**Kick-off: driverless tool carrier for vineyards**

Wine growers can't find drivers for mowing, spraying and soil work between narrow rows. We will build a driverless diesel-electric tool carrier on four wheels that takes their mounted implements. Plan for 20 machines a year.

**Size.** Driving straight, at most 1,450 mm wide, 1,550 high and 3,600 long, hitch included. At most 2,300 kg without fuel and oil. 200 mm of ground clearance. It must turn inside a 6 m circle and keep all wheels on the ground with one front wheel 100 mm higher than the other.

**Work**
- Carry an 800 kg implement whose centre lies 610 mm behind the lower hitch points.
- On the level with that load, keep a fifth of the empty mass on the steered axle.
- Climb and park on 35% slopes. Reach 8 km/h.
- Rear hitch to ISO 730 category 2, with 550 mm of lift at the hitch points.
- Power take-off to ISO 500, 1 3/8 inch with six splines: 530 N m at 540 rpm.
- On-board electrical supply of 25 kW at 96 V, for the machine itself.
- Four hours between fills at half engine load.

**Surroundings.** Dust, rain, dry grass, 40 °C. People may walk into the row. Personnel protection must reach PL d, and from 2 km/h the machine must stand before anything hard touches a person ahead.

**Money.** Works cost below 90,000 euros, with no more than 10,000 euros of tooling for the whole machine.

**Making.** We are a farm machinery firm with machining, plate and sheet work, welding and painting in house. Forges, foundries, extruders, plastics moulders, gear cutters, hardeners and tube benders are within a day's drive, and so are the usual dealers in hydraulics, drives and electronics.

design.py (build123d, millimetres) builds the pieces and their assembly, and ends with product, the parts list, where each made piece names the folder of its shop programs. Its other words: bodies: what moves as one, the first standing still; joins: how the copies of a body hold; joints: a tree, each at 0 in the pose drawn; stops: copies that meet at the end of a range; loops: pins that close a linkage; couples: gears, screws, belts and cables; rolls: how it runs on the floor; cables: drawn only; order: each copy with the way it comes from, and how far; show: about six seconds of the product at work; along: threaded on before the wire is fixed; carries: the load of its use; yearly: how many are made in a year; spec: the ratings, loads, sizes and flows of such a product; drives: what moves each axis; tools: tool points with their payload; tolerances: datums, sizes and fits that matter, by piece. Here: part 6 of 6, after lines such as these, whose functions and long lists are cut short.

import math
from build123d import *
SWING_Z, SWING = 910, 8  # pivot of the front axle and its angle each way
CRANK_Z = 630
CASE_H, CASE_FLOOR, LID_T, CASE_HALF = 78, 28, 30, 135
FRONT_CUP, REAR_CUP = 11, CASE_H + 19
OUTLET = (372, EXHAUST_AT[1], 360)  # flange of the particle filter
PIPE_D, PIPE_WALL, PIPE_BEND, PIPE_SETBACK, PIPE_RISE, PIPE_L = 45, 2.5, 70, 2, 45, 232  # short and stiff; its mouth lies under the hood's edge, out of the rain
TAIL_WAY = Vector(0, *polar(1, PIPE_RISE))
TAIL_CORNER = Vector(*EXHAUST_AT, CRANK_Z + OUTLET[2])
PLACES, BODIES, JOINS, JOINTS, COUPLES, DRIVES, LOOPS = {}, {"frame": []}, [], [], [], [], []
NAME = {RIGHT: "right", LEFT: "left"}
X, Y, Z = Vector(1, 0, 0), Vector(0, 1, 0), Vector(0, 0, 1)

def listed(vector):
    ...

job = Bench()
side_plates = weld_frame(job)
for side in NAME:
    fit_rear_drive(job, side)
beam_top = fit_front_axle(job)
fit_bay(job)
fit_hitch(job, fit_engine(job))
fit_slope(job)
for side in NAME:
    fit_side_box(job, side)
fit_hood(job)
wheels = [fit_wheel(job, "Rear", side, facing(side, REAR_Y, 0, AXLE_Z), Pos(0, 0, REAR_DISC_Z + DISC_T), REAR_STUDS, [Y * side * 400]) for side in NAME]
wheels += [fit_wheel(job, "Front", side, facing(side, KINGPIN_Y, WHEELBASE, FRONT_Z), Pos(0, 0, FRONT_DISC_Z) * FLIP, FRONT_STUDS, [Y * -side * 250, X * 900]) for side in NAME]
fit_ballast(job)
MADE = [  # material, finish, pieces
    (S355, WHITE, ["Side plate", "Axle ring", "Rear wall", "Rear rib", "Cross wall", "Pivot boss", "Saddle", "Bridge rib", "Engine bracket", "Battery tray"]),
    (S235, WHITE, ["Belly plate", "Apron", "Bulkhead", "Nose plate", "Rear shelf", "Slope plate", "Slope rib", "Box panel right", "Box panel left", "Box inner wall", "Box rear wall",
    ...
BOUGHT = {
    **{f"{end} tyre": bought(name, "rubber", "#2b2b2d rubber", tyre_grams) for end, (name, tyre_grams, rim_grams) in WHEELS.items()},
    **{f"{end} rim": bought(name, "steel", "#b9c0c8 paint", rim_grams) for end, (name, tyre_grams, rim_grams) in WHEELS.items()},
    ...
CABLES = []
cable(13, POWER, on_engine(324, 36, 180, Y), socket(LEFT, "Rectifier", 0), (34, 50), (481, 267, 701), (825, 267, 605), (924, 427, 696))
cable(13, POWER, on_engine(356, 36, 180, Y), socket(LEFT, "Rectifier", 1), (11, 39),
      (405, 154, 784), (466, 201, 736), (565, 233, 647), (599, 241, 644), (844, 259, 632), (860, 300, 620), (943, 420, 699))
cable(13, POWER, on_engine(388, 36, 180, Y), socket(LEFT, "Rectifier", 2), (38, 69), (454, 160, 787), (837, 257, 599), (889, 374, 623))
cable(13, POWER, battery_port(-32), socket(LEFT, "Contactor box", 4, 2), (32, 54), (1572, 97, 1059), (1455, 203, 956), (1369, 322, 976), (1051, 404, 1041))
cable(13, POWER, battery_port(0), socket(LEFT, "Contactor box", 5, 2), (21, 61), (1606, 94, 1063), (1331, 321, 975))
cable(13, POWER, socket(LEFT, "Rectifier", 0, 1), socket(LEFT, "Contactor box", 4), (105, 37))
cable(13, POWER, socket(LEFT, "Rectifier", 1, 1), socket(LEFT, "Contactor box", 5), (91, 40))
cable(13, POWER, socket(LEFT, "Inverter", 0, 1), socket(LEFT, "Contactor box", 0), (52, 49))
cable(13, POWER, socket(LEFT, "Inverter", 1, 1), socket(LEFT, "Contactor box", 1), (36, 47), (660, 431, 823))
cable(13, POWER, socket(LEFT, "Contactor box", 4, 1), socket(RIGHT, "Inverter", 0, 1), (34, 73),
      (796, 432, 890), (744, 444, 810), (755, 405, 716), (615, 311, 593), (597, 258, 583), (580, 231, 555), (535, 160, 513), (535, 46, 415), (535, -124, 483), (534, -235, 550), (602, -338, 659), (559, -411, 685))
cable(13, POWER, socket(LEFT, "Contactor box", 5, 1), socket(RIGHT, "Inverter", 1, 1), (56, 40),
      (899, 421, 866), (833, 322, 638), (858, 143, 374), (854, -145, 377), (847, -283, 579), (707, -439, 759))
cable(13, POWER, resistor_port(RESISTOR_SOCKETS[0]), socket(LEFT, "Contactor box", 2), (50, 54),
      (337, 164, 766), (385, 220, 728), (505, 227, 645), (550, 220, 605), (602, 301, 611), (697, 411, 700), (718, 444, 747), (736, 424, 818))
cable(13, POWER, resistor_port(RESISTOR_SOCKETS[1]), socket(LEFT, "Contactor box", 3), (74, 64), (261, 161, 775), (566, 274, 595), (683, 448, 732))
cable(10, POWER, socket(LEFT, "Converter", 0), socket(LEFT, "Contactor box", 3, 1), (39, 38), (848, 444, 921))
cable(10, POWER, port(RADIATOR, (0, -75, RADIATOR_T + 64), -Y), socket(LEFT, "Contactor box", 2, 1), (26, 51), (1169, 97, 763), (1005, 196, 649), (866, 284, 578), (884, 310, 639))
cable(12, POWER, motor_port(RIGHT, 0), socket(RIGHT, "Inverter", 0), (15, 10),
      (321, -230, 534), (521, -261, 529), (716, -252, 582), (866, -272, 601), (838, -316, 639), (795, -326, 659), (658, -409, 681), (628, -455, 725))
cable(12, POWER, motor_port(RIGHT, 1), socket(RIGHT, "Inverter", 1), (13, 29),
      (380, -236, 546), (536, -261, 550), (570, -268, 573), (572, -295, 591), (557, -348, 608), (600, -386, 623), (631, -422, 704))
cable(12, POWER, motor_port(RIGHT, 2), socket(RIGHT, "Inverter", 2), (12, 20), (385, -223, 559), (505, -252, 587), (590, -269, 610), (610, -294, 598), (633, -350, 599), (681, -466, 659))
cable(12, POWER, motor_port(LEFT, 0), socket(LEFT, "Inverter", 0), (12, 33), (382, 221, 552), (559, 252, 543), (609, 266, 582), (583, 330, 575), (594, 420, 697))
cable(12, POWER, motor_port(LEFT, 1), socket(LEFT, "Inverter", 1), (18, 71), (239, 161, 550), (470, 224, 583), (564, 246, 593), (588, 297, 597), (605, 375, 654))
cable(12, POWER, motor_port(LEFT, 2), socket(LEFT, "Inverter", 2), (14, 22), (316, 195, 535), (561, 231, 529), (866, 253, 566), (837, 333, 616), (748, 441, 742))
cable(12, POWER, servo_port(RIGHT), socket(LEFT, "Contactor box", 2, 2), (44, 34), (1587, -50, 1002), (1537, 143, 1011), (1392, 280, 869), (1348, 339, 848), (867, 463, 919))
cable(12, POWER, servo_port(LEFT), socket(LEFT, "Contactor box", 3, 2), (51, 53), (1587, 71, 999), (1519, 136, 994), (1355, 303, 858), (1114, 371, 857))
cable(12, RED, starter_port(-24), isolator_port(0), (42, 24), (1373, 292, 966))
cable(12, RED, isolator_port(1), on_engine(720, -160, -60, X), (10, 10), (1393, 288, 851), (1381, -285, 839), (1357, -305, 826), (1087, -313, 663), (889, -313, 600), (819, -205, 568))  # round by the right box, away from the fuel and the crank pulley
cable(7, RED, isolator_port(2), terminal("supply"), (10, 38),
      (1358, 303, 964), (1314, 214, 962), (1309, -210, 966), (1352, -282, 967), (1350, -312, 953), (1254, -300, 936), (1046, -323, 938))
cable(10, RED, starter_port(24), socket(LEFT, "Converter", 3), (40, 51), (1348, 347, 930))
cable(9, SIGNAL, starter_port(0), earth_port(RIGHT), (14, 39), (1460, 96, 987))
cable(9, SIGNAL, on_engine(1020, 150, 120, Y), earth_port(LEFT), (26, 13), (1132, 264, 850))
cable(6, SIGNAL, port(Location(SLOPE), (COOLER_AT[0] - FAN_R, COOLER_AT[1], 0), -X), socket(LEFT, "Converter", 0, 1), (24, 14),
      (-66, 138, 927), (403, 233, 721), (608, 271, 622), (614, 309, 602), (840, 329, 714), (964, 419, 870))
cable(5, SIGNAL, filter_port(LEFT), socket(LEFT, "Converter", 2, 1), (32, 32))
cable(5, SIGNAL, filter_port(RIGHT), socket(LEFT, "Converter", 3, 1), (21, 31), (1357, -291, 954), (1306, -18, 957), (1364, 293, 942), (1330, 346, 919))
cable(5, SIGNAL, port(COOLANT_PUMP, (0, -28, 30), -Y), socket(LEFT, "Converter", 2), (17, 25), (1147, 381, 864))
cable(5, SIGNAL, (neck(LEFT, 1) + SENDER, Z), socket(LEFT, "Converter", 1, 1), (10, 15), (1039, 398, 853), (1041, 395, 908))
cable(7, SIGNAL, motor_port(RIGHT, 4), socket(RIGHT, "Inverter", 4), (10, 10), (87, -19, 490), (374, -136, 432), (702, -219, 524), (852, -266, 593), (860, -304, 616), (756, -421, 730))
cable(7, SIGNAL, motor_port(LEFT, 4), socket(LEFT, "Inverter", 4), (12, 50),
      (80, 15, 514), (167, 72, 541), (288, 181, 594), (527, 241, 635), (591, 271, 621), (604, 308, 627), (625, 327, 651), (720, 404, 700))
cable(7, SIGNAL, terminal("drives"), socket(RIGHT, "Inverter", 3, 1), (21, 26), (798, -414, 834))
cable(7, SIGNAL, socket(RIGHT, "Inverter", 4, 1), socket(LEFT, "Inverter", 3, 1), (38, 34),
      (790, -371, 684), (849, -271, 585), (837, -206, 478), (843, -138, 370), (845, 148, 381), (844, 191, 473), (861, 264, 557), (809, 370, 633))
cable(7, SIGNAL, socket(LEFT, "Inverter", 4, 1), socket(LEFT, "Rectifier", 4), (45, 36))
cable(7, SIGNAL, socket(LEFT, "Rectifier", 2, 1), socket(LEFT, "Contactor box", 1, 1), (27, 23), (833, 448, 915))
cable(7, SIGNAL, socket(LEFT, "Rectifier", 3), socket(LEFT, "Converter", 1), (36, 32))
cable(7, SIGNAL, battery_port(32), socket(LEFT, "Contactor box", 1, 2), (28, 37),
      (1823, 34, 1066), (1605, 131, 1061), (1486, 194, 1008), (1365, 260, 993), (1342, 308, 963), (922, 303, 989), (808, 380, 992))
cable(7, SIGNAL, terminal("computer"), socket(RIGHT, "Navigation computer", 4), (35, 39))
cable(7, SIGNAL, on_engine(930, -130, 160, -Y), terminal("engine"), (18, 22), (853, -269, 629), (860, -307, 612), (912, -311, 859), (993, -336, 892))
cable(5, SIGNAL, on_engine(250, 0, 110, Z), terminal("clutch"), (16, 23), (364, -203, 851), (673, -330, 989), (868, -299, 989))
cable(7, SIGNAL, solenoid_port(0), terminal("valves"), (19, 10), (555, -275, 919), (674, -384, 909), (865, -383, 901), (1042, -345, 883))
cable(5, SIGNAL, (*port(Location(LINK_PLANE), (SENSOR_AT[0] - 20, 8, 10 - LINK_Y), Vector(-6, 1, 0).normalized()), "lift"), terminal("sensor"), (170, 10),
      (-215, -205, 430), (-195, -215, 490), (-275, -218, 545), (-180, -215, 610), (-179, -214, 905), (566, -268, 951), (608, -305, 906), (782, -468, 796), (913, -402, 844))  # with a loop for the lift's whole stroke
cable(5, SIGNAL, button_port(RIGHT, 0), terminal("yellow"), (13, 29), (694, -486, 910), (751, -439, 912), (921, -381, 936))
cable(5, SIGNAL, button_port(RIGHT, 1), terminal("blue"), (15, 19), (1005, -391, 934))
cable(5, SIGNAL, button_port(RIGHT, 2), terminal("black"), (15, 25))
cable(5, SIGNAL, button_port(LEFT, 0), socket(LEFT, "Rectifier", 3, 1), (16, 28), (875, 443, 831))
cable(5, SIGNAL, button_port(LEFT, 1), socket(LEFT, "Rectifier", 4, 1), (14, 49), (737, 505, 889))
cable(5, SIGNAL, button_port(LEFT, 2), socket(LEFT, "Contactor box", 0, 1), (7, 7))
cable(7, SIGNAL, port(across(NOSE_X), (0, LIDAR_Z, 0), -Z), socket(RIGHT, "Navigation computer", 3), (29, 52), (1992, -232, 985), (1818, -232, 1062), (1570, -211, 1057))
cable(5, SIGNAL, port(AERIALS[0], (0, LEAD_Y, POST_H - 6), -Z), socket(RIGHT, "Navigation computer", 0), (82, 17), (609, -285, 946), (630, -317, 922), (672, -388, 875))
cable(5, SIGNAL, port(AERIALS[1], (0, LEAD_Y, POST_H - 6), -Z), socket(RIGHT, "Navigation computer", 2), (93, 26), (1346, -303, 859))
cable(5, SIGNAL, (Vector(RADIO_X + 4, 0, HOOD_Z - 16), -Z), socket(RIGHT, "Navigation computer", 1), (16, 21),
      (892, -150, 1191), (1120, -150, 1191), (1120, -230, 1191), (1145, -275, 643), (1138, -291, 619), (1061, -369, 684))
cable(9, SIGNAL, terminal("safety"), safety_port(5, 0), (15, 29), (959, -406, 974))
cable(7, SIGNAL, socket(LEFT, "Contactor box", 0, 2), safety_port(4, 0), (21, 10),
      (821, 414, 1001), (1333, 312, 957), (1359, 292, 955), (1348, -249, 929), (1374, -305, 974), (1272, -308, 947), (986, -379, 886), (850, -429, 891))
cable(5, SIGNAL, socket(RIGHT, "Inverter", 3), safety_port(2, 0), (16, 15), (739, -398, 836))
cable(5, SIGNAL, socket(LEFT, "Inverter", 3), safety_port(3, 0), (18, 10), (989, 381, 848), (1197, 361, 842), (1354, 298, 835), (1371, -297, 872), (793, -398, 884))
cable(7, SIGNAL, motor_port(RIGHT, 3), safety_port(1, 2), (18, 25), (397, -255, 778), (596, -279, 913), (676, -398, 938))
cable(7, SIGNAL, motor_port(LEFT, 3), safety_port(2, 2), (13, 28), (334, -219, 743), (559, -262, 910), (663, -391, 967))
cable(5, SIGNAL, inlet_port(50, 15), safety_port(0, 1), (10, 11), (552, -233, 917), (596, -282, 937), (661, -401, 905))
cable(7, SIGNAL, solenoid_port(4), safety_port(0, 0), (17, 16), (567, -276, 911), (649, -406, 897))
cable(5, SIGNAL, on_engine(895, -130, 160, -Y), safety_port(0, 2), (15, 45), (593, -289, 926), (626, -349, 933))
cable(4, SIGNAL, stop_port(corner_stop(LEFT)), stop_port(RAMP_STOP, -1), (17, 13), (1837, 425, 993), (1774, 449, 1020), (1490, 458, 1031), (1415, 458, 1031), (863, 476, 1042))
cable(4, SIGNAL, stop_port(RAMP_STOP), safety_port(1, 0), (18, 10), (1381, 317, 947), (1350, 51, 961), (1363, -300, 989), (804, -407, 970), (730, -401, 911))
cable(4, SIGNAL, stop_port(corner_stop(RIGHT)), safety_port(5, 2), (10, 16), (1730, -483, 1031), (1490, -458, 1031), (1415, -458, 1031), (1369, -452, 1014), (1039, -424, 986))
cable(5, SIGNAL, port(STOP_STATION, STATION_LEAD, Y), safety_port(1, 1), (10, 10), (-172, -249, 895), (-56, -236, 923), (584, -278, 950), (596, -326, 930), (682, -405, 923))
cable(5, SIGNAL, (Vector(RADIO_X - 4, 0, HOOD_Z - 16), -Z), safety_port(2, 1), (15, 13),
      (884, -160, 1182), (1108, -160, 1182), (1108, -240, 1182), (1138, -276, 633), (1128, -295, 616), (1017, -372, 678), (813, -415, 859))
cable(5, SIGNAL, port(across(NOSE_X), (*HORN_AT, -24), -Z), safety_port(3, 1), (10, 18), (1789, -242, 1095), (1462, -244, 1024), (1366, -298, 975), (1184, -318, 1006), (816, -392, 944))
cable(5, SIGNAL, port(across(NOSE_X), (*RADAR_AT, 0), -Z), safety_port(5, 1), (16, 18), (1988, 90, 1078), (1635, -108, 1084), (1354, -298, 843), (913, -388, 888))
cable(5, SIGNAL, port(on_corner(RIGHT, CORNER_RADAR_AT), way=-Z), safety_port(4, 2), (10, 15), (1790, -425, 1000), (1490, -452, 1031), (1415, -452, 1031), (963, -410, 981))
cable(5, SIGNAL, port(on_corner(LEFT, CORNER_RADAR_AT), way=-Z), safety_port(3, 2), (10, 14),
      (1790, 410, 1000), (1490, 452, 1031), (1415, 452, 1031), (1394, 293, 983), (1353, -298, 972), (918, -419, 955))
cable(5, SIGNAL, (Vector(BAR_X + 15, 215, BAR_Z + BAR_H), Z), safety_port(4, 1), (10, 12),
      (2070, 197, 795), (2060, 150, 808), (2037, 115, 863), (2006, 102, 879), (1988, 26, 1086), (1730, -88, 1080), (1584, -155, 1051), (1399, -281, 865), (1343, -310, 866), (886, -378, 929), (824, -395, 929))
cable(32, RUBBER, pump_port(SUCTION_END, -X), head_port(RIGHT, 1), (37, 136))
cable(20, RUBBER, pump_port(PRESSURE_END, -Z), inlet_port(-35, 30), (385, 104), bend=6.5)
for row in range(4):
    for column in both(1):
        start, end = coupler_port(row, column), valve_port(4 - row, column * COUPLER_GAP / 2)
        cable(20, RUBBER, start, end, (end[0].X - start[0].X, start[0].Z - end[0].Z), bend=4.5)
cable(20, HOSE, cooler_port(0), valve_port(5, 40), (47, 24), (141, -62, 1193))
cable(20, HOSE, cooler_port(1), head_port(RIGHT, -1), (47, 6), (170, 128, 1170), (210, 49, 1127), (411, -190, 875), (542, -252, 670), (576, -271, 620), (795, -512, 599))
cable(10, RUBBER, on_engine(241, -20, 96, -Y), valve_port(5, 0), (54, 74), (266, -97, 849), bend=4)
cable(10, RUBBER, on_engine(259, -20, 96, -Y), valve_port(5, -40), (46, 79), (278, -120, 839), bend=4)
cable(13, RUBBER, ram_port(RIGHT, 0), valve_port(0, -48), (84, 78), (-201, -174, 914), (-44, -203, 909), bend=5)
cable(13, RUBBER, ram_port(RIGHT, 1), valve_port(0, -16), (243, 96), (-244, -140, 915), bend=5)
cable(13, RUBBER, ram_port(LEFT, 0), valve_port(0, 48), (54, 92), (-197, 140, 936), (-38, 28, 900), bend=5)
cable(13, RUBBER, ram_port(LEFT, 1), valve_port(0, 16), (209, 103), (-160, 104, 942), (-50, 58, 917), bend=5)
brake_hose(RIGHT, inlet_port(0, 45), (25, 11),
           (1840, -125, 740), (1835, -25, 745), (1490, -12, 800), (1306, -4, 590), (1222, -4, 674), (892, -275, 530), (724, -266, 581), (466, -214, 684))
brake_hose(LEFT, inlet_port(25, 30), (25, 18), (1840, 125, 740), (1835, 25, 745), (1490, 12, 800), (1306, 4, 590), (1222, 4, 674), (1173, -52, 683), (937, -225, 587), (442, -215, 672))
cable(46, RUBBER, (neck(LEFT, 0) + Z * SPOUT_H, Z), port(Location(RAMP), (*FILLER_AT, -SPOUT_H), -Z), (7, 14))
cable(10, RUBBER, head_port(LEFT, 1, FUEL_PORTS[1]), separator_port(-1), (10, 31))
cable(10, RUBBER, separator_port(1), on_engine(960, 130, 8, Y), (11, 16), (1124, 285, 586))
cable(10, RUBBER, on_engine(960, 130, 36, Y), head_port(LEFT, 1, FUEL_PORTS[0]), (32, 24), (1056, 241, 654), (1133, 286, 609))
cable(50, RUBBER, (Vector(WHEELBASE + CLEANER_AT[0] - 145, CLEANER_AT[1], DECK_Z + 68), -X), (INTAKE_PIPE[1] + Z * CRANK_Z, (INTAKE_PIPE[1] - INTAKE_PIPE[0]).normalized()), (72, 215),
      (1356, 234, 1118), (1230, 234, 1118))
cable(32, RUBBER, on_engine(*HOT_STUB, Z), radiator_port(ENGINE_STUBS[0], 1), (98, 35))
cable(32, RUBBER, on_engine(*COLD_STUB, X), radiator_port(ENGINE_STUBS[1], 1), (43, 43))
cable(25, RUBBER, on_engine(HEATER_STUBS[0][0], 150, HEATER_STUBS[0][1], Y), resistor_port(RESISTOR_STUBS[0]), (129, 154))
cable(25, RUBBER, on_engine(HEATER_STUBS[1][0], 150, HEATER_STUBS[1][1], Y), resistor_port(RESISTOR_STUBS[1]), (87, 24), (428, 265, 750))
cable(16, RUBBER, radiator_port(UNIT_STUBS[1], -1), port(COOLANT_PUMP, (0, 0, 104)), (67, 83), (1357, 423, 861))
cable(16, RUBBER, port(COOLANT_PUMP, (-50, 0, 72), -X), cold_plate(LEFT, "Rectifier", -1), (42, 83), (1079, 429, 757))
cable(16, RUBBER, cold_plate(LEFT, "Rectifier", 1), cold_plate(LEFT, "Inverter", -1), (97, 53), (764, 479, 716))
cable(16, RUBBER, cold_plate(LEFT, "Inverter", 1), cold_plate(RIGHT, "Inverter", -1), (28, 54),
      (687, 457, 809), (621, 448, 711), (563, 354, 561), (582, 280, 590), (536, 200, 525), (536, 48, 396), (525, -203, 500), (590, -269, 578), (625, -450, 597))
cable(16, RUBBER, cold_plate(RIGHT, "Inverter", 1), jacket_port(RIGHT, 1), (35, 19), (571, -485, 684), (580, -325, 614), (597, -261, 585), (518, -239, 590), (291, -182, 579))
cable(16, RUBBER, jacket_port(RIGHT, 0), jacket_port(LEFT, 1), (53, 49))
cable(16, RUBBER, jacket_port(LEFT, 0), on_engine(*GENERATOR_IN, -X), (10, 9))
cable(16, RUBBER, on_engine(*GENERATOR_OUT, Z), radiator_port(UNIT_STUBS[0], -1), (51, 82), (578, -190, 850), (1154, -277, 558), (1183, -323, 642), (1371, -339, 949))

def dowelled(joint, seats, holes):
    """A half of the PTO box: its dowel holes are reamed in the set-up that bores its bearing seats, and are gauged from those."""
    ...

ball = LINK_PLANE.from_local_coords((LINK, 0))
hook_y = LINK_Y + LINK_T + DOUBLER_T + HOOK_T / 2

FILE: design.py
product = {
    "name": "Rover vineyard robot",
    "yearly": 20,
    "pieces": {**{piece: {"folder": piece.lower().replace(" ", "_"), "material": material, "finish": finish} for material, finish, pieces in MADE for piece in pieces}, **BOUGHT},
    "bodies": BODIES,
    "joins": JOINS,
    "joints": JOINTS,
    "stops": [{"joint": "axle", "at": side * SWING, "between": [beam_top, plate]} for side, plate in zip(NAME, side_plates)],
    "loops": LOOPS,
    "couples": COUPLES,
    "drives": DRIVES,
    "tolerances": {
        "PTO case": dowelled(CASE_H, FRONT_CUP + 8, CASE_H - 8),
        "PTO cover": dowelled(CASE_H, REAR_CUP - 8, CASE_H + 8),
        # Each pair is screwed together, reamed as one, marked, and parted for washing; it stays a set
        "together": [["Ring gear", "Rear hub"], ["Carrier plate", "Carrier"], ["Hitch plate", "PTO case"], ["Hitch plate", "Rear wall"]],
    },
    "tools": [{"on": f"Quick hook-{k + 1}", "at": listed(ball + Y * side * hook_y), "payload_kg": 400} for k, side in enumerate(NAME)],
    "rolls": {"along": [1, 0, 0], "wheels": wheels},
    "carries": [{"on": ["Quick hook-1", "Quick hook-2"], "newtons": 8000}],
    "cables": CABLES,
    "order": job.steps,
    "show": [
        {"move": {"lift": -40}, "seconds": 1.2},
        {"move": {"roll": 900, "pto": 1440, "cooler fan": 2160, "radiator fan": 2160}, "seconds": 2.2, "steady": True},
        {"move": {"lift": 15}, "seconds": 1.2},
        {"move": {"steer left": 60, "steer right": 42}, "seconds": 1},
        {"move": {"steer left": -42, "steer right": -60}, "seconds": 1.4},
        {"move": {"steer left": 0, "steer right": 0, "lift": 0}, "seconds": 1},
    ],
    "spec": {
        "grams": 1950000,
        "size": [None, 1300, 1368], "volts": 96, "watts": 25000,
        "loads": [{"joint": "pto", "newton_metres": 530}, *[{"on": f"Front hub-{k}", "newtons": 7000, "way": [0, 0, 1]} for k in (1, 2)]],
        # Oil, fuel and coolant run in hoses, which are among the cables
        "flows": [{"of": "exhaust gas", "bar": 0.1, "in": [OUTLET[0] - 10, OUTLET[1], CRANK_Z + OUTLET[2]], "out": listed(TAIL_CORNER + TAIL_WAY * (PIPE_L - 5)), "bore": 38}],
    },
}
